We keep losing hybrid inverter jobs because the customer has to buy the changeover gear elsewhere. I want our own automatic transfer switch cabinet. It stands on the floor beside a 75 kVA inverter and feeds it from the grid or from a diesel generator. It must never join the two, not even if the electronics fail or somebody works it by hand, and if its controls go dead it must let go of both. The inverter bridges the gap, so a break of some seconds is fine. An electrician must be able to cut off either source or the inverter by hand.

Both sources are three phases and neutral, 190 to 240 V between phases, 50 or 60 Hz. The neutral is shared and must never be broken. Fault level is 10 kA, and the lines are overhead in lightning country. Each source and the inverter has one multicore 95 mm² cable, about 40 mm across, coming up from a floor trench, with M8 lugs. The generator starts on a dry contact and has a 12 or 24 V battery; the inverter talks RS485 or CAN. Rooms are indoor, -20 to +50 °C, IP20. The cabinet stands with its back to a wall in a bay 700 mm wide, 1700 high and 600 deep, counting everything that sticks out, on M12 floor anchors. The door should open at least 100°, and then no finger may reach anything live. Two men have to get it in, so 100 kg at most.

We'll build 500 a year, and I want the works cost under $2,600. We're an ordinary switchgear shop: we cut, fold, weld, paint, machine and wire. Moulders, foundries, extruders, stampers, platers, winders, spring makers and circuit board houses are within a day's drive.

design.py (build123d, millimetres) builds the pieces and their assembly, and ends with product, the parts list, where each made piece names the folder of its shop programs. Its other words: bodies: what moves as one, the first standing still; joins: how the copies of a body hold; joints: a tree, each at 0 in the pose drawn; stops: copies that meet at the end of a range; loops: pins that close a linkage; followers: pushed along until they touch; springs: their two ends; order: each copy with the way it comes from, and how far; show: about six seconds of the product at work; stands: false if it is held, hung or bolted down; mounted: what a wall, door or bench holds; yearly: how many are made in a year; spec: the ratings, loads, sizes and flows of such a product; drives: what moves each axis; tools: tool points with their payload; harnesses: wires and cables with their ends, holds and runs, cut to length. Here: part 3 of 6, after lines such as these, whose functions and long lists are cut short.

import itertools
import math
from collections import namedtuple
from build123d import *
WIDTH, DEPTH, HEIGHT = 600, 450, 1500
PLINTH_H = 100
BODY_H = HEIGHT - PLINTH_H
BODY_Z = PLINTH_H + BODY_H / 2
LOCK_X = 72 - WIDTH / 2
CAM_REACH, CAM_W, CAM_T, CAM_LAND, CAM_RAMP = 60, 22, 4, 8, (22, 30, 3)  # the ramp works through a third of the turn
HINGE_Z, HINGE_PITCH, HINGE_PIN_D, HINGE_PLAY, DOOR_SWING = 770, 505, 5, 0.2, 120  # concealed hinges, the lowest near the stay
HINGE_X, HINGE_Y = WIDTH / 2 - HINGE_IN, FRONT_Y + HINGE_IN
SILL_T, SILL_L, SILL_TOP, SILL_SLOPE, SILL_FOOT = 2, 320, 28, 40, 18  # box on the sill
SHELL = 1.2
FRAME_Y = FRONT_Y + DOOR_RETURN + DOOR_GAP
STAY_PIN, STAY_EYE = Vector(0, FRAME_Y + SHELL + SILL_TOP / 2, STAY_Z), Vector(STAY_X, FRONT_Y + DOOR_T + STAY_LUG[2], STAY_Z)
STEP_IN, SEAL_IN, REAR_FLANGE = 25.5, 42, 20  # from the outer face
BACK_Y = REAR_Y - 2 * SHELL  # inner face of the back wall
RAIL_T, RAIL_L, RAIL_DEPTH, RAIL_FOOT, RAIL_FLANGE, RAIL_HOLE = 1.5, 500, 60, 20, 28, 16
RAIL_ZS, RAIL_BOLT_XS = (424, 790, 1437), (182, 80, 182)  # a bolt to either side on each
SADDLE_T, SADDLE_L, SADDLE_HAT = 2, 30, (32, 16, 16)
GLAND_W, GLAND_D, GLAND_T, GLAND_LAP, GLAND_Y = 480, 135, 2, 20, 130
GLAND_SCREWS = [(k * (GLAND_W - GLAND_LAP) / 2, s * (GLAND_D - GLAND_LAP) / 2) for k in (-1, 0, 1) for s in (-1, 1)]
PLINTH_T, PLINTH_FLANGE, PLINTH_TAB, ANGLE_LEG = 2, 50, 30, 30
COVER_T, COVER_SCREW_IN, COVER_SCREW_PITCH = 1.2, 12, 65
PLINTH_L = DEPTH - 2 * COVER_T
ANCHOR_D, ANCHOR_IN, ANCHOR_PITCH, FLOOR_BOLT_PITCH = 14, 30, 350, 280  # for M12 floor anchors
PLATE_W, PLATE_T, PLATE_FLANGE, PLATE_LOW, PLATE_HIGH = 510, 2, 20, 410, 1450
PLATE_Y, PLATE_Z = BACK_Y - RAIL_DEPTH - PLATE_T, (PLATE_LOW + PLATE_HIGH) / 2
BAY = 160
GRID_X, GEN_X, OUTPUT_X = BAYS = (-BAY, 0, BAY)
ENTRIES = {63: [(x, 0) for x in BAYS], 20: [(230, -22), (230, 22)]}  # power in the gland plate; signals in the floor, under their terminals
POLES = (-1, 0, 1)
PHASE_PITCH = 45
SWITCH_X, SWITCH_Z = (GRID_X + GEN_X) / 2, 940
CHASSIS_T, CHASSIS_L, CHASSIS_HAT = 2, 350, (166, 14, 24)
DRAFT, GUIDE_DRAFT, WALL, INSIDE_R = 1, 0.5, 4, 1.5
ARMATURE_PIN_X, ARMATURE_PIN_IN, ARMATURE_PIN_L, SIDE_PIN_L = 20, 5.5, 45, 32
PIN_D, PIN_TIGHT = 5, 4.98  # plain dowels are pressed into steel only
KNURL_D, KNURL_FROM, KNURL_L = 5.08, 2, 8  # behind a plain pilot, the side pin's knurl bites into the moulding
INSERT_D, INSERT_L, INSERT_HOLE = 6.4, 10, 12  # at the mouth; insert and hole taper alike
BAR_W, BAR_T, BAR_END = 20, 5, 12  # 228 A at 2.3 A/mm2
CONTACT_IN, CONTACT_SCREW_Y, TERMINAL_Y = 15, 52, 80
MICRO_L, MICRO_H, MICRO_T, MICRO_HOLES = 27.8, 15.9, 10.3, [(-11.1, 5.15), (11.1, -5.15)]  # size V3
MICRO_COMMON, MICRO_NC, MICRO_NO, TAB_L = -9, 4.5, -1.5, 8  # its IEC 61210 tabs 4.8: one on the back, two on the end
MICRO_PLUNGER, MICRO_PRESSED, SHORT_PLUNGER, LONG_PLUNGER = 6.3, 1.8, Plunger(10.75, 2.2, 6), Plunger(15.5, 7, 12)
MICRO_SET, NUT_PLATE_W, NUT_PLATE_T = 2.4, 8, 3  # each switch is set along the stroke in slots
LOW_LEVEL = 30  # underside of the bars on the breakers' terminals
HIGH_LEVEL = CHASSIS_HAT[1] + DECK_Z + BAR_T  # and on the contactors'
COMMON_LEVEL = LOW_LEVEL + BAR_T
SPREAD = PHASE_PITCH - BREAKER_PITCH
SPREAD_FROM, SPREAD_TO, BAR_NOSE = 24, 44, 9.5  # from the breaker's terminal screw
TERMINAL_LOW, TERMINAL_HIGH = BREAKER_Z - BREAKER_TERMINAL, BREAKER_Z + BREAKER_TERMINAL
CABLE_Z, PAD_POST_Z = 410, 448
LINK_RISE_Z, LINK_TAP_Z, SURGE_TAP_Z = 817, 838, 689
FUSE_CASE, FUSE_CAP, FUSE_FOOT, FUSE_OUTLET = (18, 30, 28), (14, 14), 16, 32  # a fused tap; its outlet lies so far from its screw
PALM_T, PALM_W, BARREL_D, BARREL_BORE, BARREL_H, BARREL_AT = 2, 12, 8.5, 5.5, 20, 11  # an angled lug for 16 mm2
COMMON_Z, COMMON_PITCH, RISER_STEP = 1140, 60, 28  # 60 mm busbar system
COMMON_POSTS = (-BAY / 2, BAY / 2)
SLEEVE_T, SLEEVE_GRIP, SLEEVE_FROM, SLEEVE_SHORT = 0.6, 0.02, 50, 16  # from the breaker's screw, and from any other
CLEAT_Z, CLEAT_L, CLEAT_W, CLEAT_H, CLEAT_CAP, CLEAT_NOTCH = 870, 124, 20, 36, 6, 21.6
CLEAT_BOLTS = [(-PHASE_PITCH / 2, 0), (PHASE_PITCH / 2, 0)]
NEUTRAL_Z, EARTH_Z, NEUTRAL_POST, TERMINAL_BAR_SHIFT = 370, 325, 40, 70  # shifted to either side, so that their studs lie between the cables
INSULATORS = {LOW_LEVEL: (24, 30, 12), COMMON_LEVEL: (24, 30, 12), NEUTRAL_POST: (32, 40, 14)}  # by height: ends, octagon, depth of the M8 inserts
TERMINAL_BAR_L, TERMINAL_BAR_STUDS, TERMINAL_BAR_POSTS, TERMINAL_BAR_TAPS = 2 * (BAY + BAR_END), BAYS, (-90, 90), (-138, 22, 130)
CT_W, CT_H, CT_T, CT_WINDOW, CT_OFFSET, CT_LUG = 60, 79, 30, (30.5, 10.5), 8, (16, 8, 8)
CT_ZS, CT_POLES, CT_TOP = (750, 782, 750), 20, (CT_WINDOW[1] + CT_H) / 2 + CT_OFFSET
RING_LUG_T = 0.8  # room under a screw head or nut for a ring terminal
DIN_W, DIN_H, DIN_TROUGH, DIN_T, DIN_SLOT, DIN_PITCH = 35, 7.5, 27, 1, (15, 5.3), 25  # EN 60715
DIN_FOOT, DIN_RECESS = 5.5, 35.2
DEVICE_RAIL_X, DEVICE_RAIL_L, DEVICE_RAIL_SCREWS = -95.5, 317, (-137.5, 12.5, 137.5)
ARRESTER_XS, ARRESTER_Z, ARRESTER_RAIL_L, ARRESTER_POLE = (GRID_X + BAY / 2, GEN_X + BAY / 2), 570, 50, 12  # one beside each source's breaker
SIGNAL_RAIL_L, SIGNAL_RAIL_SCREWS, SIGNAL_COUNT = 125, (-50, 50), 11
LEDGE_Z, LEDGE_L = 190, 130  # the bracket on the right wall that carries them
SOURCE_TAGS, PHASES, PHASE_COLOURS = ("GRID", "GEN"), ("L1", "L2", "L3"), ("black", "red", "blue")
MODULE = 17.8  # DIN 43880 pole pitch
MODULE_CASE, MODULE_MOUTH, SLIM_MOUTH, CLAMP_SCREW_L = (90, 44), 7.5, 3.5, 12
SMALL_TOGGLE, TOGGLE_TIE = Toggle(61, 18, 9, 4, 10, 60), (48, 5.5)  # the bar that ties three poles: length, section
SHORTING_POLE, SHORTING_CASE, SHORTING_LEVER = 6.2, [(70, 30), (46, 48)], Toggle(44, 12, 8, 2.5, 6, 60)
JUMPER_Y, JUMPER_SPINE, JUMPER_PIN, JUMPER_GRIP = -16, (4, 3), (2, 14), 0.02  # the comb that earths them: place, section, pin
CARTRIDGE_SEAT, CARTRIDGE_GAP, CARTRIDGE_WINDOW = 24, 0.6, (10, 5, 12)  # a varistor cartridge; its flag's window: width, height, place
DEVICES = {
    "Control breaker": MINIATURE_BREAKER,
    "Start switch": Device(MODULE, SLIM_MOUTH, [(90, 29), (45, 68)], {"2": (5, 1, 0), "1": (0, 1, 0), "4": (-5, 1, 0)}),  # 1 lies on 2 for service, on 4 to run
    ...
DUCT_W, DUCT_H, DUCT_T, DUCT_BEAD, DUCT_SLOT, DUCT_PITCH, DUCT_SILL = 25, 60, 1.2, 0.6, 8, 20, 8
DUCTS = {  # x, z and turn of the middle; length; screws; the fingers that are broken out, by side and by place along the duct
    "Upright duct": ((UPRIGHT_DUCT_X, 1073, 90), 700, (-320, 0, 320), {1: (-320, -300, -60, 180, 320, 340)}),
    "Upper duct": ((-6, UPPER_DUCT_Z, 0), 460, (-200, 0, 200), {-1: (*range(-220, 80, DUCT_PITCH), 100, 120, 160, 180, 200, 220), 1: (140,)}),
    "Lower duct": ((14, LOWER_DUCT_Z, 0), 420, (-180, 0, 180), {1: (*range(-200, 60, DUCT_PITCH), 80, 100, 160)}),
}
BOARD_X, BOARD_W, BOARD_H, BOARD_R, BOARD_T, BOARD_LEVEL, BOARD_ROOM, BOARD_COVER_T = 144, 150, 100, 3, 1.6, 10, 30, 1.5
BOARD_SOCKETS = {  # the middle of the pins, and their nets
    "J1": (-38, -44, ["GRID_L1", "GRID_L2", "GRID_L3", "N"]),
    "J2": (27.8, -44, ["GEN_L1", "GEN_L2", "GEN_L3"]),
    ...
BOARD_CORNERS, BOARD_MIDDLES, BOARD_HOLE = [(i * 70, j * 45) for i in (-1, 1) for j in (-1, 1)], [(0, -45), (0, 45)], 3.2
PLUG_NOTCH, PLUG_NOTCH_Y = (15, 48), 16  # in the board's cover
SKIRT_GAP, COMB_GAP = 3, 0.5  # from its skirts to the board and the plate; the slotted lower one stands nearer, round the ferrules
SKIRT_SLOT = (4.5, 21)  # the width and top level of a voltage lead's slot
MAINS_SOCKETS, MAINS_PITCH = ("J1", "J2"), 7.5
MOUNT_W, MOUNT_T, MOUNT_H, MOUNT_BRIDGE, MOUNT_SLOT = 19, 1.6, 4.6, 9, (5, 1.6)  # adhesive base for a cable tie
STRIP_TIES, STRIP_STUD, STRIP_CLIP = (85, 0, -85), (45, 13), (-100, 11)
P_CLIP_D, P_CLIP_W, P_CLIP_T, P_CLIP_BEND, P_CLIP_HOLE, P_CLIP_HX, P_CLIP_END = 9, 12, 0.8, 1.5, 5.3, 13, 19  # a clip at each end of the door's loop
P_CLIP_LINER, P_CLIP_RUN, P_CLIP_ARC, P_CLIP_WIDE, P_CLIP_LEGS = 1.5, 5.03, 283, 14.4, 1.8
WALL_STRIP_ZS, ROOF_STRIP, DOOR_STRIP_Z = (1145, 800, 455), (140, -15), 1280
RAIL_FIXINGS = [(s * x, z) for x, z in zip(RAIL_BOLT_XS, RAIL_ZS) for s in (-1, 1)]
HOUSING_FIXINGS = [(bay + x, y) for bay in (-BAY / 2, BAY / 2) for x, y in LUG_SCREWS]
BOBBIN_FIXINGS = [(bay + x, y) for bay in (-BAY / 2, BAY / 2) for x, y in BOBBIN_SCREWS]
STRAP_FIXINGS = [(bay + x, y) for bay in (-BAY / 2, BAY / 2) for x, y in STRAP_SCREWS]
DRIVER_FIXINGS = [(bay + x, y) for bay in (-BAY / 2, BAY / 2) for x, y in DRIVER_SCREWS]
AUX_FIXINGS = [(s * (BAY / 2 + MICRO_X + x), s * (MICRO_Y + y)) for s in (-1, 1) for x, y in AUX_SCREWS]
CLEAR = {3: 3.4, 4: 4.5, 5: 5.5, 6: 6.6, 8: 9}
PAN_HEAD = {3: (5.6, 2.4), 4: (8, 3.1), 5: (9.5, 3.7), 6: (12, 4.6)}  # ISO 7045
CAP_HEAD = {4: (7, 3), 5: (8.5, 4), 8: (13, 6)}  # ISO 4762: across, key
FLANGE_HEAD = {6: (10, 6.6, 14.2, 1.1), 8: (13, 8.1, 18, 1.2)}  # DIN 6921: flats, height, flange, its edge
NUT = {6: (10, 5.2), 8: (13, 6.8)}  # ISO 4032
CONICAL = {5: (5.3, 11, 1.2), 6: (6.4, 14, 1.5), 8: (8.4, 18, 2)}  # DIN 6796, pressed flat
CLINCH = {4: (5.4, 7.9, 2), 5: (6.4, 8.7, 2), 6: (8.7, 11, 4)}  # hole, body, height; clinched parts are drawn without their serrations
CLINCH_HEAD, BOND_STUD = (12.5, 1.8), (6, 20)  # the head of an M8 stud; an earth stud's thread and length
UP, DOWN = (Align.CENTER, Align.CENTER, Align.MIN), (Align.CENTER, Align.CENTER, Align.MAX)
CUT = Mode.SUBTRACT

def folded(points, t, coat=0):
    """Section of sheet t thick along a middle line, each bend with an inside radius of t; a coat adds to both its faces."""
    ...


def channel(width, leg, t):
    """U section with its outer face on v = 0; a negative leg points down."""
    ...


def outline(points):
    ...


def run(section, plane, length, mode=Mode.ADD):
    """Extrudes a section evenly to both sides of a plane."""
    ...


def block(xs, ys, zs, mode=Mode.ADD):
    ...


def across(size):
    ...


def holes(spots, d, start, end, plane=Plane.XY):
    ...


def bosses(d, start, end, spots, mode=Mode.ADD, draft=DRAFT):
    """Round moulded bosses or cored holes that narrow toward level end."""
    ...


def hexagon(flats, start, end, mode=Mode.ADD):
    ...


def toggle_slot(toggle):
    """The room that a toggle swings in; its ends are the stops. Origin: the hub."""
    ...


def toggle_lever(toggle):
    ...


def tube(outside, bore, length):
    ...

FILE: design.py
def make_nut_plate():
    """Behind the bracket, for both screws of a switch."""
    span = math.dist(*MICRO_HOLES)
    with BuildPart() as plate:
        with BuildSketch():
            SlotCenterToCenter(span, NUT_PLATE_W)
        extrude(amount=NUT_PLATE_T)
        holes([(x, 0) for x in across(span)], 3, 0, NUT_PLATE_T)  # tapped M3
    return plate.part


def make_microswitch_body(plunger):
    with BuildPart() as body:
        with BuildSketch():
            RectangleRounded(MICRO_L, MICRO_H, 1)
        extrude(amount=MICRO_T)
        holes(MICRO_HOLES, 3.1, 0, MICRO_T)
        holes([(MICRO_PLUNGER, MICRO_T / 2)], 3.4, -MICRO_H, plunger.length + plunger.travel - plunger.free, Plane.XZ)
        with Locations(Pos(MICRO_COMMON, -(MICRO_H + TAB_L) / 2, MICRO_T / 2) * Rot(0, 0, 90), *[Pos((MICRO_L + TAB_L) / 2, y, MICRO_T / 2) for y in (MICRO_NC, MICRO_NO)]):
            Box(TAB_L, 0.5, 4.8)
    return body.part


def make_microswitch_plunger(size):
    with BuildPart() as plunger:
        Cylinder(1.6, size.length, align=DOWN)
        fillet(plunger.edges().group_by(Axis.Z)[-1], 1)
    return plunger.part


# ================================================================ Bars


def spread_bar(pole, length):
    """Outline of a bar from a breaker's terminal screw along +y, spread from the breaker's pitch to the phases'."""
    line = [(0, -BAR_NOSE), *([(0, SPREAD_FROM), (pole * SPREAD, SPREAD_TO)] if pole else []), (pole * SPREAD, length)]
    mitre = pole * BAR_W / 2 * math.tan(math.atan2(SPREAD, SPREAD_TO - SPREAD_FROM) / 2)
    sides = [[(x + s * BAR_W / 2, y - s * mitre * (y in (SPREAD_FROM, SPREAD_TO))) for x, y in line] for s in (1, -1)]
    return outline(sides[0] + sides[1][::-1])


def cable_pad(pole):
    with BuildPart() as pad:
        extrude(spread_bar(pole, TERMINAL_LOW - CABLE_Z + BAR_END), amount=BAR_T)
        holes([(0, 0), (pole * SPREAD, TERMINAL_LOW - PAD_POST_Z)], CLEAR[8], 0, BAR_T)
        holes([(pole * SPREAD, TERMINAL_LOW - CABLE_Z)], 8, 0, BAR_T)  # for an M8 stud, which takes a lug with an 8.4 hole
    return pad.part


def make_middle_pad():
    return cable_pad(0)


def make_outer_pad():
    return cable_pad(1)


def link_line(start, end):
    rise, low, high = LINK_RISE_Z - TERMINAL_HIGH, BAR_T / 2, HIGH_LEVEL - LOW_LEVEL + BAR_T / 2
    return [(start, low), (rise, low), (rise, high), (end, high)]


def source_link(pole):
    """From a source breaker up to its contactor, with tapped holes for the arrester's lead and the fused tap."""
    end, lift = SWITCH_Z - TERMINAL_Y - TERMINAL_HIGH, HIGH_LEVEL - LOW_LEVEL
    with BuildPart() as link:
        run(folded(link_line(-BAR_NOSE, end + BAR_END), BAR_T), Plane.YZ, 4 * BAR_W)
        extrude(spread_bar(pole, end + BAR_END), amount=lift + BAR_T, mode=Mode.INTERSECT)
        holes([(0, 0), (pole * SPREAD, end)], CLEAR[8], 0, lift + BAR_T)
        holes([(0, SURGE_TAP_Z - TERMINAL_HIGH), (pole * SPREAD, LINK_TAP_Z - TERMINAL_HIGH)], 5, 0, lift + BAR_T)
    return link.part


def make_link_l1():
    return source_link(-1)


def make_link_l2():
    return source_link(0)


def make_link_l3():
    with BuildPart() as link:
        mirror(source_link(-1), about=Plane.YZ)
    return link.part


def common_height(pole):
    return COMMON_Z + pole * COMMON_PITCH


def riser_line(pole, beyond):
    """It ends this far beyond both screws."""
    end, high, low = common_height(pole) - SWITCH_Z - TERMINAL_Y, BAR_T / 2, COMMON_LEVEL + 1.5 * BAR_T - HIGH_LEVEL
    return [(-beyond, high), (end - RISER_STEP, high), (end - RISER_STEP, low), (end + beyond, low)]


def riser(pole):
    """From a contactor's upper terminal, over the lower common bars and back to its own."""
    end, low = riser_line(pole, 0)[-1]
    with BuildPart() as bar:
        run(folded(riser_line(pole, BAR_END), BAR_T), Plane.YZ, BAR_W)
        holes([(0, 0), (0, end)], CLEAR[8], low - BAR_T, BAR_T)
    return bar.part


def make_riser_l1():
    return riser(-1)


def make_riser_l2():
    return riser(0)


def make_riser_l3():
    return riser(1)


def make_common_bar():
    with BuildPart() as bar:
        Box(2 * (BAY + BAR_END), BAR_W, BAR_T, align=UP)
        holes([(GRID_X, 0), (GEN_X, 0)], 8, 0, BAR_T)  # studs
        holes([(x, 0) for x in (*COMMON_POSTS, OUTPUT_X)], CLEAR[8], 0, BAR_T)
    return bar.part


def dropper(pole):
    """From the output breaker up to the end of a common bar."""
    end = common_height(pole) - TERMINAL_HIGH
    with BuildPart() as bar:
        extrude(spread_bar(pole, end + BAR_END), amount=BAR_T)
        holes([(0, 0)], CLEAR[8], 0, BAR_T)
        holes([(pole * SPREAD, end)], 8, 0, BAR_T)  # stud
    return bar.part


def make_dropper_l1():
    return dropper(-1)


def make_dropper_l2():
    return dropper(0)


def make_dropper_l3():
    return dropper(1)


SLEEVES = {f"{kind} L{k + 2}": line for k in POLES for kind, line in (
    ("Sleeve", [(y, BAR_T / 2) for y in (SLEEVE_FROM, common_height(k) - TERMINAL_HIGH - SLEEVE_SHORT)]),
    ("Link sleeve", link_line(SLEEVE_FROM, LINK_TAP_Z - TERMINAL_HIGH - BAR_END)),
    ("Riser sleeve", riser_line(k, -SLEEVE_SHORT)))}


def make_sleeve(name):
    """Shrunk onto a bar, in its phase's colour. Origin: the bar's, but in the middle of the sleeved stretch's width."""
    with BuildPart() as sleeve:
        for coat, mode in ((SLEEVE_T, Mode.ADD), (-SLEEVE_GRIP, CUT)):
            run(folded(SLEEVES[name], BAR_T, coat), Plane.YZ, BAR_W + 2 * coat, mode)
    return sleeve.part


def cleat_bar(height):
    with BuildPart() as bar:
        Box(CLEAT_L, CLEAT_W, height, align=UP)
        holes(CLEAT_BOLTS, CLEAR[6], 0, height)
    return bar.part


def make_dropper_cleat():
    """Holds the long output bars apart in a short circuit."""
    with BuildPart() as cleat:
        add(cleat_bar(CLEAT_H))
        with Locations((0, 0, LOW_LEVEL - SLEEVE_T)), GridLocations(PHASE_PITCH, 0, len(POLES), 1):
            Box(CLEAT_NOTCH, CLEAT_W, CLEAT_H, align=UP, mode=CUT)
    return cleat.part


def make_cleat_cap():
    return cleat_bar(CLEAT_CAP)


def make_terminal_bar():
    """Neutral bar and earth bar: a stud for each cable."""
    with BuildPart() as bar:
        Box(TERMINAL_BAR_L, BAR_W, BAR_T, align=UP)
        for xs, d in ((TERMINAL_BAR_STUDS, 8), (TERMINAL_BAR_POSTS, CLEAR[8]), (TERMINAL_BAR_TAPS, 5)):
            holes([(x, 0) for x in xs], d, 0, BAR_T)
    return bar.part


def make_insulator(height):
    d, waist, depth = INSULATORS[height]
    with BuildPart() as post:
        Cylinder(d / 2, height, align=UP)
        with BuildSketch(Plane.XY.offset(0.3 * height)):
            RegularPolygon(waist / 2, 8)
        extrude(amount=0.4 * height)
        holes([(0, 0)], 8, 0, depth)
        holes([(0, 0)], 8, height - depth, height)
    return post.part


def make_fused_tap():
    """A fuse holder on a copper foot, so that no unfused wire leaves the bar. Origin: its screw."""
    (w, length, h), (cap_d, cap_h), near, low = FUSE_CASE, FUSE_CAP, -FUSE_FOOT / 2, PALM_T / 2
    with BuildPart() as tap:
        block(across(w), (near - length, near), (low, h))
        fillet(tap.edges().filter_by(Axis.Z), 1)
        Box(PALM_W, FUSE_FOOT, PALM_T, align=UP)
        with Locations((0, near - w / 2, h)):
            Cylinder(cap_d / 2, cap_h, align=UP)
        holes([(0, 0)], CONICAL[5][0], 0, PALM_T)
        holes([(0, -FUSE_OUTLET)], SLIM_MOUTH, low, h / 2)
    return tap.part


def make_angled_lug():
    """Origin: its screw; the barrel stands up from the bar."""
    with BuildPart() as lug:
        with BuildSketch():
            SlotCenterPoint((0, BARREL_AT / 2), (0, BARREL_AT), PALM_W)
            Circle(CONICAL[5][0] / 2, mode=CUT)
        extrude(amount=PALM_T)
        with Locations((0, BARREL_AT)):
            add(tube(BARREL_D, BARREL_BORE, BARREL_H))
    return lug.part

def make_current_transformer():
    """The window runs along y, its floor on z = 0; a lug on each face carries a screw that bears on the sleeved bar."""
    w, h = CT_WINDOW
    with BuildPart() as case:
        with BuildSketch(Plane.XZ):
            with Locations((0, h / 2 + CT_OFFSET)):
                RectangleRounded(CT_W, CT_H, 8)
            Rectangle(w, h, align=(Align.CENTER, Align.MIN), mode=CUT)
        extrude(amount=CT_T / 2, both=True)
        block(across(CT_LUG[0]), across(CT_T + 2 * CT_LUG[1]), (h, h + CT_LUG[2]))
        holes([(0, y) for y in across(CT_T + CT_LUG[1])], 4, h, h + CT_LUG[2])
        holes([(x, 0) for x in across(CT_POLES)], 4, CT_TOP - 7, CT_TOP)  # terminals S1 and S2
    return case.part


# ================================================================ Controls


def make_din_rail(length):
    """EN 60715 hat rail 35 x 7.5 along x."""
    with BuildPart() as rail:
        block(across(length), across(DIN_TROUGH), (0, DIN_H))
        block(across(length), across(DIN_W), (DIN_H - DIN_T, DIN_H))
        block(across(length), across(DIN_TROUGH - 2 * DIN_T), (DIN_T, DIN_H), CUT)
        with BuildSketch():
            with GridLocations(DIN_PITCH, 0, length // DIN_PITCH, 1):
                SlotOverall(*DIN_SLOT)
        extrude(amount=DIN_T, mode=CUT)
    return rail.part


def clamp_mouth(device, clamp):
    _, mouth, steps, clamps = DEVICES[device]
    x, side, step = clamps[clamp]
    return Pos(x, side * steps[step][0] / 2, steps[step][1] - 2 * mouth)


def clamp_middle(device, clamp):
    """Where the clamp's screw meets the conductor."""
    _, mouth, _, clamps = DEVICES[device]
    return clamp_mouth(device, clamp) * Pos(0, -clamps[clamp][1] * (mouth + 4) / 2)


def rail_device(device):
    """A stepped case with its screw clamps and a foot for the EN 60715 rail, whose face is z = 0."""
    width, mouth, steps, clamps = DEVICES[device]
    with BuildPart() as case:
        for height, depth in steps:
            block(across(width), across(height), (-DIN_FOOT, depth))
        block(across(width), across(DIN_W - 3), (-DIN_FOOT, 0), CUT)
        block(across(width), across(DIN_RECESS), (-DIN_T - 0.2, 0), CUT)
        for clamp in clamps:
            with Locations(clamp_mouth(device, clamp)):
                Box(mouth, 2 * (mouth + 4), mouth, mode=CUT)
            with Locations(clamp_middle(device, clamp)):
                Cylinder(2.5 * mouth / MODULE_MOUTH, 2 * mouth, align=UP, mode=CUT)
    return case.part


def make_miniature_breaker():
    with BuildPart() as breaker:
        add(rail_device("Control breaker"))
        with Locations(*[(k * MODULE, 0, SMALL_TOGGLE.level) for k in POLES]):
            add(toggle_slot(SMALL_TOGGLE), mode=CUT)
        with Locations(*[(x, 0, MODULE_CASE[1] - 1) for x in across(MODULE)]):  # the seams between its poles
            Box(0.4, MODULE_CASE[0], MODULE_CASE[1], align=UP, mode=CUT)
    return breaker.part


def make_miniature_toggle():
    """Three levers, tied so that the poles trip together. Origin: the hub."""
    length, section = TOGGLE_TIE
    with BuildPart() as toggle:
        with BuildSketch(Plane.YZ):
            with Locations((0, SMALL_TOGGLE.length - 1)):
                RectangleRounded(section, section, 1.5)
        extrude(amount=length / 2, both=True)
        with GridLocations(MODULE, 0, len(POLES), 1):
            add(toggle_lever(SMALL_TOGGLE))
    return toggle.part


def make_surge_arrester():
    """The base, with a bay for four cartridges."""
    width, _, (_, (height, nose)), _ = DEVICES["Surge arrester"]
    with BuildPart() as base:
        add(rail_device("Surge arrester"))
        block(across(width), across(height), (CARTRIDGE_SEAT, nose), CUT)
    return base.part


def make_arrester_cartridge():
    height, nose = DEVICES["Surge arrester"].steps[-1]
    with BuildPart() as cartridge:
        block(across(ARRESTER_POLE - CARTRIDGE_GAP), across(height), (CARTRIDGE_SEAT, nose))
        fillet(cartridge.edges().group_by(Axis.Z)[-1], 1)
        with Locations((0, CARTRIDGE_WINDOW[2], nose)):
            Box(*CARTRIDGE_WINDOW[:2], 2, mode=CUT)
    return cartridge.part


def make_levered_device(device, toggle):
    with BuildPart() as case:
        add(rail_device(device))
        with Locations((0, 0, toggle.level)):
            add(toggle_slot(toggle), mode=CUT)
    return case.part


def jumper_pins(xs, d, mode):
    """Pins of the earthing jumper, or their shafts in the terminals."""
    with Locations(*[(x, JUMPER_Y, SHORTING_CASE[-1][1]) for x in xs]):
        Cylinder(d / 2, JUMPER_PIN[1], align=DOWN, mode=mode)


def make_shorting_terminal():
    """Its lever joins S1 and S2, so that the board can be unwired under load."""
    with BuildPart() as terminal:
        add(make_levered_device("Shorting terminal", SHORTING_LEVER))
        jumper_pins([SHORTING_POLE / 2], JUMPER_PIN[0] - JUMPER_GRIP, CUT)
    return terminal.part


def make_earth_terminal():
    """Its metal foot grips the earthed rail."""
    with BuildPart() as terminal:
        add(rail_device("Earth terminal"))
        jumper_pins([0], JUMPER_PIN[0] - JUMPER_GRIP, CUT)
    return terminal.part


def make_earthing_jumper():
    """Joins each transformer's S2 to the earth terminal. Origin: that terminal's."""
    xs, (width, height), top = [2 * k * SHORTING_POLE for k in range(len(PHASES) + 1)], JUMPER_SPINE, SHORTING_CASE[-1][1]
    with BuildPart() as jumper:
        block((-width / 2, xs[-1] + width / 2), [JUMPER_Y + y for y in across(width)], (top, top + height))
        jumper_pins(xs, JUMPER_PIN[0], Mode.ADD)
    return jumper.part


def make_tie_mount():
    with BuildPart() as mount:
        with BuildSketch():
            RectangleRounded(MOUNT_W, MOUNT_W, 2)
        extrude(amount=MOUNT_T)
        Box(MOUNT_BRIDGE, MOUNT_BRIDGE, MOUNT_H, align=UP)
        with Locations((0, 0, MOUNT_T)), PolarLocations(0, 2, angular_range=180):
            Box(MOUNT_W, *MOUNT_SLOT, align=UP, mode=CUT)
    return mount.part


def make_p_clip_band():
    r, b = P_CLIP_D / 2 + P_CLIP_LINER + P_CLIP_T / 2, P_CLIP_BEND + P_CLIP_T / 2  # to the middle of the band: the loop, the upper leg's bend
    zl, zu = r + P_CLIP_T / 2, 1.5 * P_CLIP_T + 0.2
    fall = math.asin((zl - zu - b) / (r + b))
    xb = (r + b) * math.cos(fall)
    deg = math.degrees(fall)
    with BuildPart() as band:
        with BuildLine(Plane.XZ) as path:
            Line((P_CLIP_END, P_CLIP_T / 2), (0, P_CLIP_T / 2))
            CenterArc((0, zl), r, -90, -270 - deg)
            CenterArc((xb, zu + b), b, 180 - deg, 90 + deg)
            Line((xb, zu), (P_CLIP_END, zu))
        with BuildSketch(Plane(origin=(P_CLIP_END, 0, P_CLIP_T / 2), x_dir=(0, 1, 0), z_dir=(-1, 0, 0))):
            Rectangle(P_CLIP_W, P_CLIP_T)
        sweep(path=path.line)
        with Locations((P_CLIP_HX, 0)):
            Cylinder(P_CLIP_HOLE / 2, 10, mode=Mode.SUBTRACT)
        fillet(band.edges().filter_by(Axis.Z).group_by(Axis.X)[-1], 0.4 * P_CLIP_W)  # the legs' rounded ends
    return band.part


def make_p_clip_liner():
    r = P_CLIP_D / 2 + P_CLIP_LINER  # the band's inside
    zl = r + P_CLIP_T
    with BuildPart() as liner:
        with BuildSketch(Plane.YZ) as channel:  # a channel that grips the band's edges
            with Locations((0, (P_CLIP_T + P_CLIP_LINER - 0.8) / 2)):
                Rectangle(P_CLIP_WIDE, P_CLIP_T + P_CLIP_LINER + 0.8)
            with Locations((0, P_CLIP_T / 2)):
                Rectangle(P_CLIP_W + 0.1, P_CLIP_T + 0.1, mode=Mode.SUBTRACT)
            with Locations((0, -0.5)):
                Rectangle(P_CLIP_W - 4, 1.2, mode=Mode.SUBTRACT)
        extrude(amount=P_CLIP_RUN)
        revolve(channel.sketch, axis=Axis((0, 0, zl), (0, 1, 0)), revolution_arc=P_CLIP_ARC)
        split(bisect_by=Plane.XY)  # the screw presses the lips flat on the face below
    return liner.part


def make_duct(name):
    _, length, screws, broken = DUCTS[name]
    with BuildPart() as duct:
        block(across(length), across(DUCT_W), (0, DUCT_H))
        block(across(length), across(DUCT_W + 2 * DUCT_BEAD), (DUCT_H - 2, DUCT_H))
        block(across(length), across(DUCT_W - 2 * DUCT_T), (DUCT_T, DUCT_H), CUT)
        with Locations((0, 0, DUCT_SILL)):
            with GridLocations(DUCT_PITCH, 0, 2 * (length // (2 * DUCT_PITCH)), 1):
                Box(DUCT_SLOT, 2 * DUCT_W, DUCT_H, align=UP, mode=CUT)
            with Locations(*[(x, side * DUCT_W / 2) for side, xs in broken.items() for x in xs]):
                Box(DUCT_PITCH, DUCT_W / 2, DUCT_H, align=UP, mode=CUT)
        holes([(x, 0) for x in screws], CLEAR[4], 0, DUCT_T)
    return duct.part


def make_duct_lid(name):
    inner, length = DUCT_W / 2 + DUCT_BEAD, DUCTS[name][1]
    half = [(inner, 0), (inner, -2), (inner - 0.5, -2), (inner, -4), (inner + 1, -4), (inner + 1, DUCT_T)]
    with BuildPart() as lid:
        run(outline(half + [(-u, v) for u, v in half[::-1]]), Plane.YZ, length)
    return lid.part


def make_control_board():
    """Measures both sources, the grid current and the contactors' positions; its firmware starts the generator, transfers, and reports on RS485 and CAN."""
    with BuildPart() as board:
        with BuildSketch():
            RectangleRounded(BOARD_W, BOARD_H, BOARD_R)
        extrude(amount=BOARD_T)
        holes(BOARD_CORNERS + BOARD_MIDDLES, BOARD_HOLE, 0, BOARD_T)
    return board.part


def make_board_cover():
    """A clear hood, whose three skirts shut in the board's mains side down to the plate; each voltage lead has a slot of its own. Origin: the middle of its face."""
    t, face = BOARD_COVER_T, BOARD_LEVEL + BOARD_T + BOARD_ROOM + BOARD_COVER_T
    w, h = BOARD_W + 2 * (SKIRT_GAP + t), BOARD_H + 2 * (COMB_GAP + t)
    with BuildPart() as cover:
        run(channel(w, SKIRT_GAP - face, t), Plane.XZ, h - 4 * t)
        run(folded([(0, -t / 2), ((t - h) / 2, -t / 2), ((t - h) / 2, SKIRT_GAP - face)], t), Plane.YZ, w - 4 * t)
        with BuildSketch():
            with Locations((BOARD_W / 2, PLUG_NOTCH_Y)):
                RectangleRounded(2 * PLUG_NOTCH[0], PLUG_NOTCH[1], BOARD_R)
        extrude(amount=-face, mode=CUT)
        with BuildSketch(Plane.XZ.offset(h / 2)):
            for x, _, nets in map(BOARD_SOCKETS.get, MAINS_SOCKETS):
                with Locations((x, -face)), GridLocations(MAINS_PITCH, 0, len(nets), 1):
                    SlotOverall(2 * SKIRT_SLOT[1], SKIRT_SLOT[0], rotation=90)
        extrude(amount=-t, mode=CUT)
        holes(BOARD_CORNERS, CLEAR[3], -t, 0)
    return cover.part


# ================================================================ Standard parts


def shank(m, length):
    with BuildPart() as pin:
        Cylinder(m / 2, length, align=DOWN)
        chamfer(pin.edges().group_by(Axis.Z)[0], min(0.12 * m, 0.6))
    return pin.part


def make_pan_screw(m, length):
    head, height = PAN_HEAD[m]
    with BuildPart() as screw:
        Cylinder(head / 2, height, align=UP)
        fillet(screw.edges().group_by(Axis.Z)[-1], 0.55 * height)
        with Locations((0, 0, height)), PolarLocations(0, 2, angular_range=180):
            Box(0.5 * head, 0.2 * m, height, mode=CUT)
        add(shank(m, length))
    return screw.part


def make_cap_screw(m, length):
    head, key = CAP_HEAD[m]
    with BuildPart() as screw:
        Cylinder(head / 2, m, align=UP)
        chamfer(screw.edges().group_by(Axis.Z)[-1], 0.08 * m)
        hexagon(key, 0.45 * m, m, CUT)
        add(shank(m, length))
    return screw.part


def flange_head(m):
    flats, height, flange, edge = FLANGE_HEAD[m]
    with BuildPart() as head:
        Cylinder(flange / 2, edge, align=UP)
        with Locations((0, 0, edge)):
            Cone(flange / 2, flats / 2 - 0.5, 1.2, align=UP)
        hexagon(flats, 0, height)
    return head.part


def make_flange_bolt(m, length):
    with BuildPart() as bolt:
        add(flange_head(m))
        add(shank(m, length))
    return bolt.part


def make_flange_nut(m):
    with BuildPart() as nut:
        add(flange_head(m))
        Hole(m / 2)
    return nut.part


def make_set_screw(m, length):
    with BuildPart() as screw:
        add(shank(m, length))
        hexagon(m / 2, -2.5, 0, CUT)
    return screw.part


def make_nut(m):
    with BuildPart() as nut:
        hexagon(NUT[m][0], 0, NUT[m][1])
        Hole(m / 2)
    return nut.part


def make_washer(bore, outside, t):
    return tube(outside, bore, t)


def make_clinch_nut(m):
    hole, body, height = CLINCH[m]
    with BuildPart() as nut:
        Cylinder(body / 2, height, align=UP)
        Cylinder(hole / 2, 0.9, align=DOWN)
        Hole(m / 2)
    return nut.part


def headed_stud(m, length, head, height):
    with BuildPart() as stud:
        add(shank(m, length), rotation=(180, 0, 0))
        Cylinder(head / 2, height, align=DOWN)
    return stud.part


def make_flush_stud():
    with BuildPart() as stud:
        add(shank(*BOND_STUD), rotation=(180, 0, 0))
    return stud.part


def make_dowel(length):
    with BuildPart() as pin:
        Cylinder(PIN_D / 2, length, align=UP)
        chamfer(pin.edges().filter_by(GeomType.CIRCLE), 0.5)
    return pin.part


def make_knurled_pin():
    with BuildPart() as pin:
        add(make_dowel(SIDE_PIN_L))
        with Locations((0, 0, KNURL_FROM)):
            Cylinder(KNURL_D / 2, KNURL_L, align=UP)
    return pin.part


def make_board_pillar():
    with BuildPart() as pillar:
        hexagon(5.5, 0, BOARD_ROOM)
        holes([(0, 0)], 3, BOARD_ROOM - 6, BOARD_ROOM)
        add(shank(3, 6))
    return pillar.part


def make_insert():
    with BuildPart() as insert:
        bosses(INSERT_D, 0, -INSERT_L, [(0, 0)], draft=GUIDE_DRAFT)
        Hole(2.5)
    return insert.part


# ================================================================ Places, joins and order of assembly

PLACES, STRIP_NUTS, BODIES = {}, {}, {}
JOINS, JOINTS, STOPS, LOOPS, FOLLOWERS, SPRINGS, DRIVES = [], [], [], [], [], [], []
OUT, IN, ABOVE, BELOW, LEFT, RIGHT = (0, -1, 0), (0, 1, 0), (0, 0, 1), (0, 0, -1), (-1, 0, 0), (1, 0, 0)
FACING, OVER, HALF_TURN = Rot(90, 0, 0), Rot(0, 180, 0), Rot(0, 0, 180)
ALONG_X, ON_RIGHT_WALL = Plane.YZ.location, Pos(WIDTH / 2 - SHELL, 0, 0) * Plane.YZ.location


def lay(piece, *places):
    """Places copies of a piece and gives their names."""
    have = PLACES.setdefault(piece, [])
    have += places
    return [f"{piece}-{k + 1}" for k in range(len(have) - len(places), len(have))]


def join(copies, hosts, how):
    """Joins the copies, in equal shares, to their hosts."""
    JOINS.extend([copy, hosts[k * len(hosts) // len(copies)], how] for k, copy in enumerate(copies))
    return copies


def put(copies, way=OUT, travel=60):
    return {"put": copies, "from": way, "travel": travel}


def reach_in(copies, way, travel, opening=OUT):
    """A step whose last move is along way, after coming in from the open side."""
    return {"put": copies, "path": [[v * travel for v in way], [v * DEPTH for v in opening]]}


def group(name, first, *steps):
    return {"group": name, "steps": [{"put": first}, *steps]}


def spot(place):
    return [round(v, 3) for v in place.position]


def on_plate(x, z, level=0):
    return Pos(x, PLATE_Y - level, z) * FACING


def over_plate(x, z, level):
    return spot(on_plate(x, z, level))


def place_of(copy):
    piece, number = copy.rsplit("-", 1)
    return PLACES[piece][int(number) - 1]


def direction(place, *way):
    return [round(v, 5) for v in (place * Pos(*way)).position - place.position]


def tie_mounts(hosts, *places):
    return join(lay("Tie mount", *places), hosts, "glue")


def behind_plate(spots):
    return [on_plate(x, z, -PLATE_T) * OVER for x, z in spots]


def raised(places, level):
    return [place * Pos(0, 0, level) for place in places]


def bolted(places, length):
    """Steps for a conical washer and an M8 screw on each of these faces."""
    return [put(lay("Conical washer M8", *places)), put(lay(f"Cap screw M8x{length}", *raised(places, CONICAL[8][2])))]


def nutted(places):
    """Steps for a conical washer and an M8 nut on each of these faces."""
    return [put(lay("Conical washer M8", *places)), put(lay("Nut M8", *raised(places, CONICAL[8][2])))]


def lug_nutted(studs, way):
    """Steps for a conical washer and a second nut over the ring lug on each of these bond studs."""
    faces = raised(studs, NUT[6][1] + RING_LUG_T)
    return [put(lay("Conical washer M6", *faces), way, 25), put(lay("Nut M6", *raised(faces, CONICAL[6][2])), way, 25)]


def lug_screwed(taps, travel=60, lug=RING_LUG_T):
    """Steps for a conical washer and a screw over the ring lug on each of these tapped holes."""
    faces = raised(taps, lug)
    return [put(lay("Conical washer M5", *faces), OUT, travel), put(lay("Pan screw M5x8", *raised(faces, CONICAL[5][2])), OUT, travel)]


def sleeved(name, bar, place):
    """The step that threads a sleeve over a bent bar, where it is shrunk."""
    return {"put": join(lay(name, place), [bar], "press"), "along": bar}  # shrunk by heat


def strip_stud(strip):
    return place_of(strip[0]) * ALONG_X * Pos(*STRIP_STUD)


def earthed(strip, *more):
    """A lacing strip with its earth stud welded in, built aside."""
    stud = strip_stud(strip)
    return group(strip[0], strip, put(join(lay("Weld bolt M6x20", stud * Pos(0, 0, -SHELL)), strip, "weld"), direction(stud, 0, 0, -1)), *more)


def clipped(host, face, opening=OUT):
    """Steps for a nut pressed into the sheet behind this face, for a P-clip, and for its screw."""
    way, clip = direction(face, 0, 0, 1), face * Pos(-P_CLIP_HX, 0)
    return [put(join(lay("Clinch nut M5", face * Pos(0, 0, -SHELL) * OVER), host, "press"), direction(face, 0, 0, -1)),
            reach_in(lay("Clip band", clip) + lay("Clip liner", clip), BELOW, 60, opening), put(lay("Cap screw M5x8", face * Pos(0, 0, P_CLIP_LEGS)), way, 25)]


def bond_nutted(strip):
    """Steps for the nuts under and over the ring lug on a lacing strip's stud."""
    stud = strip_stud(strip)
    nut = STRIP_NUTS[strip[0]] = lay("Nut M6", stud)
    return [put(nut, direction(stud, 0, 0, 1), 25), *lug_nutted([stud], direction(stud, 0, 0, 1))]


def studded(bar, places, *more):
    """A bar with its studs pressed in from behind, built aside."""
    return group(bar[0], bar, *more, put(join(lay("Clinch stud M8x25", *places), bar, "press"), IN, 30))


def toggled(name, case, piece, toggle):
    """Lays a device's toggle, switched off; its own spring holds it past centre at either stop."""
    hub = place_of(case[0]) * Pos(0, 0, toggle.level)
    lever = BODIES[f"{name} toggle"] = lay(piece, hub * Rot(toggle.swing / 2, 0, 0))
    JOINTS.append({"name": name, "type": "hinge", "on": "cabinet", "moves": f"{name} toggle", "at": spot(hub), "axis": LEFT, "range": [0, toggle.swing],
                   "holds_by": case + lever})
    STOPS.extend({"joint": name, "at": end, "between": lever + case} for end in (0, toggle.swing))
    return lever


def gland_parts(m, seat):
    return [copy for piece in ("body", "seal", "dome") for copy in lay(f"Gland {piece} M{m}", seat)]


def rail_row(rail, row):
    """Steps that slide a row of devices onto a rail, between two end stops that clamp it; each under its device's name."""
    place, row, steps = place_of(rail[0]), ["End stop", *row, "End stop"], {}
    edge = -sum(DEVICES[piece].width for piece in row) / 2
    for piece in row:
        width = DEVICES[piece].width
        copy = lay(piece, place * Pos(edge + width / 2, 0, DIN_H))
        # each has a sprung catch, and also clips on and off from the front
        steps[copy[0]] = put(join(copy, rail, "clamp") if piece == "End stop" else copy, direction(place, -1, 0, 0), DEVICE_RAIL_L + 10)
        edge += width
    return dict(reversed(steps.items()))


# ---- Plinth: fillet welds
channels = lay("Plinth channel", *[turn * Pos(-WIDTH / 2, 0, PLINTH_H / 2) for turn in (Rot(), HALF_TURN)])
angles = lay("Plinth angle", *[turn * Pos(0, -PLINTH_L / 2, PLINTH_H) for turn in (Rot(), HALF_TURN)])
join(angles + angles, channels, "weld")
cover_places = [turn * Pos(0, -PLINTH_L / 2, PLINTH_H / 2) * FACING for turn in (Rot(), HALF_TURN)]
plinth_steps, cover_steps = [], []
for side in channels:
    seats = [place_of(side) * Pos(COVER_SCREW_IN, s * (PLINTH_L / 2 - PLINTH_T), z) * Rot(90 * s, 0, 0) for s in (-1, 1) for z in across(COVER_SCREW_PITCH)]
    plinth_steps.append(group(side, [side], *[put(join(lay("Clinch nut M5", seat), [side], "press"), direction(seat, 0, 0, 1)) for seat in seats]))
plinth_steps += [{"put": ["@" + channels[0]]}, put(angles, RIGHT), put(["@" + channels[1]], RIGHT)]
for place, way in zip(cover_places, (OUT, IN)):
    corners = [place * Pos(x, z, COVER_T) for x in across(WIDTH - 2 * COVER_SCREW_IN) for z in across(COVER_SCREW_PITCH)]
    cover_steps += [put(lay("Plinth cover", place), way), put(lay("Black screw M5x8", *corners), way)]

# ---- Body: spot welds on the back wall, ground seams at the corners
on_back = Pos(0, BACK_Y, 0) * FACING
back = BODIES["cabinet"] = lay("Back wall", on_back * Pos(0, BODY_Z, -SHELL))
walls = lay("Side wall", Pos(-WIDTH / 2, 0, BODY_Z), Pos(WIDTH / 2, 0, BODY_Z) * OVER)
roof, floor = lay("Roof", Pos(0, 0, HEIGHT)), lay("Floor", Pos(0, 0, PLINTH_H))
rails = lay("Plate rail", *[on_back * Pos(0, z) for z in RAIL_ZS])
rail_bolts = join(lay("Weld bolt M8x20", *[on_back * Pos(x, z, RAIL_DEPTH - RAIL_T) for x, z in RAIL_FIXINGS]), rails, "weld")
bar_places = [on_back * Pos(TERMINAL_BAR_SHIFT, NEUTRAL_Z), on_back * Pos(-TERMINAL_BAR_SHIFT, EARTH_Z)]
saddle_places = [place * Pos(x, 0) for place in bar_places for x in TERMINAL_BAR_POSTS]
saddles = lay("Bar saddle", *saddle_places)
under_crown = raised(saddle_places, SADDLE_HAT[1] - SADDLE_T)
saddle_studs = join(lay("Weld bolt M8x12", *under_crown[:2]) + lay("Weld bolt M8x20", *under_crown[2:]), saddles, "weld")
hinge_places = [Pos(HINGE_X, HINGE_Y, HINGE_Z + k * HINGE_PITCH) for k in (-1, 0, 1)]
leaves = lay("Hinge leaf", *hinge_places)
ledge = lay("Terminal bracket", ON_RIGHT_WALL * Pos(0, LEDGE_Z) * OVER)
signal_rail = ON_RIGHT_WALL * Pos(0, LEDGE_Z, -SADDLE_HAT[1]) * OVER
gland_place = Pos(0, GLAND_Y, PLINTH_H + SHELL)
floor_nuts = join(lay("Clinch nut M5", *[gland_place * Pos(x, y, -SHELL) * OVER for x, y in GLAND_SCREWS]), floor, "press")
sill = join(lay("Stay bracket", Pos(STAY_PIN)), floor, "weld")
keepers = join(lay("Rod keeper", *[Pos(LOCK_X, FRAME_Y + SHELL + CAM_T, BODY_Z + z) * FACING for z in across(BODY_H - STEP_IN - SHELL)]), floor + roof, "weld")
wall_strips = join(lay("Lacing strip", *[ON_RIGHT_WALL * Pos(0, z) * OVER for z in WALL_STRIP_ZS]), walls[1:], "weld")
roof_strip = join(lay("Lacing strip", Pos(*ROOF_STRIP, HEIGHT - SHELL) * OVER), roof, "weld")
roof_clip_nut, *roof_clip_steps = clipped(roof_strip, place_of(roof_strip[0]) * ALONG_X * Pos(*STRIP_CLIP) * Rot(0, 0, -90))
join(walls + roof + floor + rails + saddles, back, "weld")
join(2 * (roof + floor), walls, "weld")
join(leaves + ledge, walls[1:], "weld")
floor_bolts = [Pos(x, y, PLINTH_H) for x in across(WIDTH - 2 * ANCHOR_IN) for y in across(FLOOR_BOLT_PITCH)]
gland = lay("Gland plate", gland_place)
gland_screws = [gland_place * Pos(x, y, GLAND_T) for x, y in GLAND_SCREWS]
gland_bond = gland_screws.pop(3)
entries, signal_entries = [gland_place * Pos(*p) for p in ENTRIES[63]], [Pos(*p, PLINTH_H) for p in ENTRIES[20]]
gland_steps = [*[put(gland_parts(63, seat), ABOVE) for seat in raised(entries, GLAND_T)], put(lay("Gland locknut M63", *[entry * OVER for entry in entries]), BELOW)]
body_steps = [
    *[group(rail, [rail], put(rail_bolts[2 * k:2 * k + 2], IN, 25)) for k, rail in enumerate(rails)],
    *[group(saddle, [saddle], put([stud], IN, 45)) for saddle, stud in zip(saddles, saddle_studs)],
    group("ledge", ledge, put(join(lay("Clinch nut M4", *[signal_rail * Pos(x, 0, -SADDLE_T) * OVER for x in SIGNAL_RAIL_SCREWS]), ledge, "press"), RIGHT)),
    group("right wall", walls[1:], put(leaves), put(wall_strips, LEFT), put(["@ledge"], LEFT)),
    group("stay bracket", sill, put(join(lay("Clinch nut M4", Pos(STAY_PIN) * Pos(0, 0, -SILL_T) * OVER), sill, "press"), BELOW)),
    group("floor", floor, put(floor_nuts, BELOW, 10), put(["@stay bracket"], ABOVE), put(keepers[:1], IN)),
    earthed(roof_strip, roof_clip_nut),
    group("roof", roof, put(keepers[1:], IN), put(["@" + roof_strip[0]], BELOW)),
    group("body", back, *[put(["@" + name]) for name in rails + saddles], put(["@floor"], BELOW), put(["@roof"], ABOVE), put(walls[:1], LEFT), put(["@right wall"], RIGHT)),
    put(["@body"], ABOVE),
    *[{"put": lay(piece, *[place * seat for place in side]), "path": [[0, 0, lift], [inward, 0, 0], [0, -DEPTH, 0]]}
      for piece, seat, lift in (("Flange bolt M8x16", Pos(0, 0, SHELL), 60), ("Flange nut M8", Pos(0, 0, -PLINTH_T) * OVER, -40))
      for side, inward in ((floor_bolts[:2], 60), (floor_bolts[2:], -60))],
    group("gland plate", gland, *gland_steps),
    reach_in(["@gland plate"], ABOVE, 80),  # over the sill
    reach_in(lay("Cap screw M5x8", *gland_screws), ABOVE, 60),
    *[reach_in(gland_parts(20, seat), ABOVE, 60) for seat in raised(signal_entries, SHELL)],
    reach_in(lay("Gland locknut M20", *[entry * OVER for entry in signal_entries]), BELOW, 40),
]

# ---- Neutral bar, earth bar, signal terminals
bar_taps = {}
body_steps.append(put(lay("Insulator 40", *raised(saddle_places[:2], SADDLE_HAT[1]))))
for name, foot, level in zip(("Neutral bar", "Earth bar"), bar_places, (NEUTRAL_POST, 0)):  # the earth bar lies on the bare saddles
    place = foot * Pos(0, 0, SADDLE_HAT[1] + level)
    studs, posts = [place * Pos(x, 0) for x in TERMINAL_BAR_STUDS], [place * Pos(x, 0, BAR_T) for x in TERMINAL_BAR_POSTS]
    body_steps += [studded(lay(name, place), studs), put([f"@{name}-1"]), *(bolted(posts, 16) if level else nutted(posts)), *nutted(raised(studs, BAR_T))]
    bar_taps[name] = [place * Pos(x, 0, BAR_T) for x in TERMINAL_BAR_TAPS]

short_rail = lay("Signal rail", signal_rail)
body_steps += [
    group("signal terminals", short_rail, *rail_row(short_rail, ["Signal terminal"] * SIGNAL_COUNT).values()),
    put(["@signal terminals"], LEFT),
    put(lay("Pan screw M4x6", *[signal_rail * Pos(x, 0, DIN_T) for x in SIGNAL_RAIL_SCREWS]), LEFT),
]

# ---- Transfer switch
on_chassis = on_plate(SWITCH_X, SWITCH_Z, CHASSIS_HAT[1])
chassis = lay("Switch chassis", on_plate(SWITCH_X, SWITCH_Z))
chassis_nuts = [copy for m, spots in ((5, HOUSING_FIXINGS), (4, AUX_FIXINGS))
                for copy in lay(f"Clinch nut M{m}", *[on_chassis * Pos(x, y, -CHASSIS_T) * OVER for x, y in spots])]
for piece, spots in (("Standoff M4x16", BOBBIN_FIXINGS), ("Standoff M4x10", STRAP_FIXINGS), ("Standoff M3x10", DRIVER_FIXINGS)):
    chassis_nuts += lay(piece, *[on_chassis * Pos(x, y, -CHASSIS_T) for x, y in spots])
MICROSWITCHES = {"auxiliary": "Microswitch", "position": "Position switch"}
switch_aside, magnet_steps, switch_steps, coil_mounts = [], [], [], []
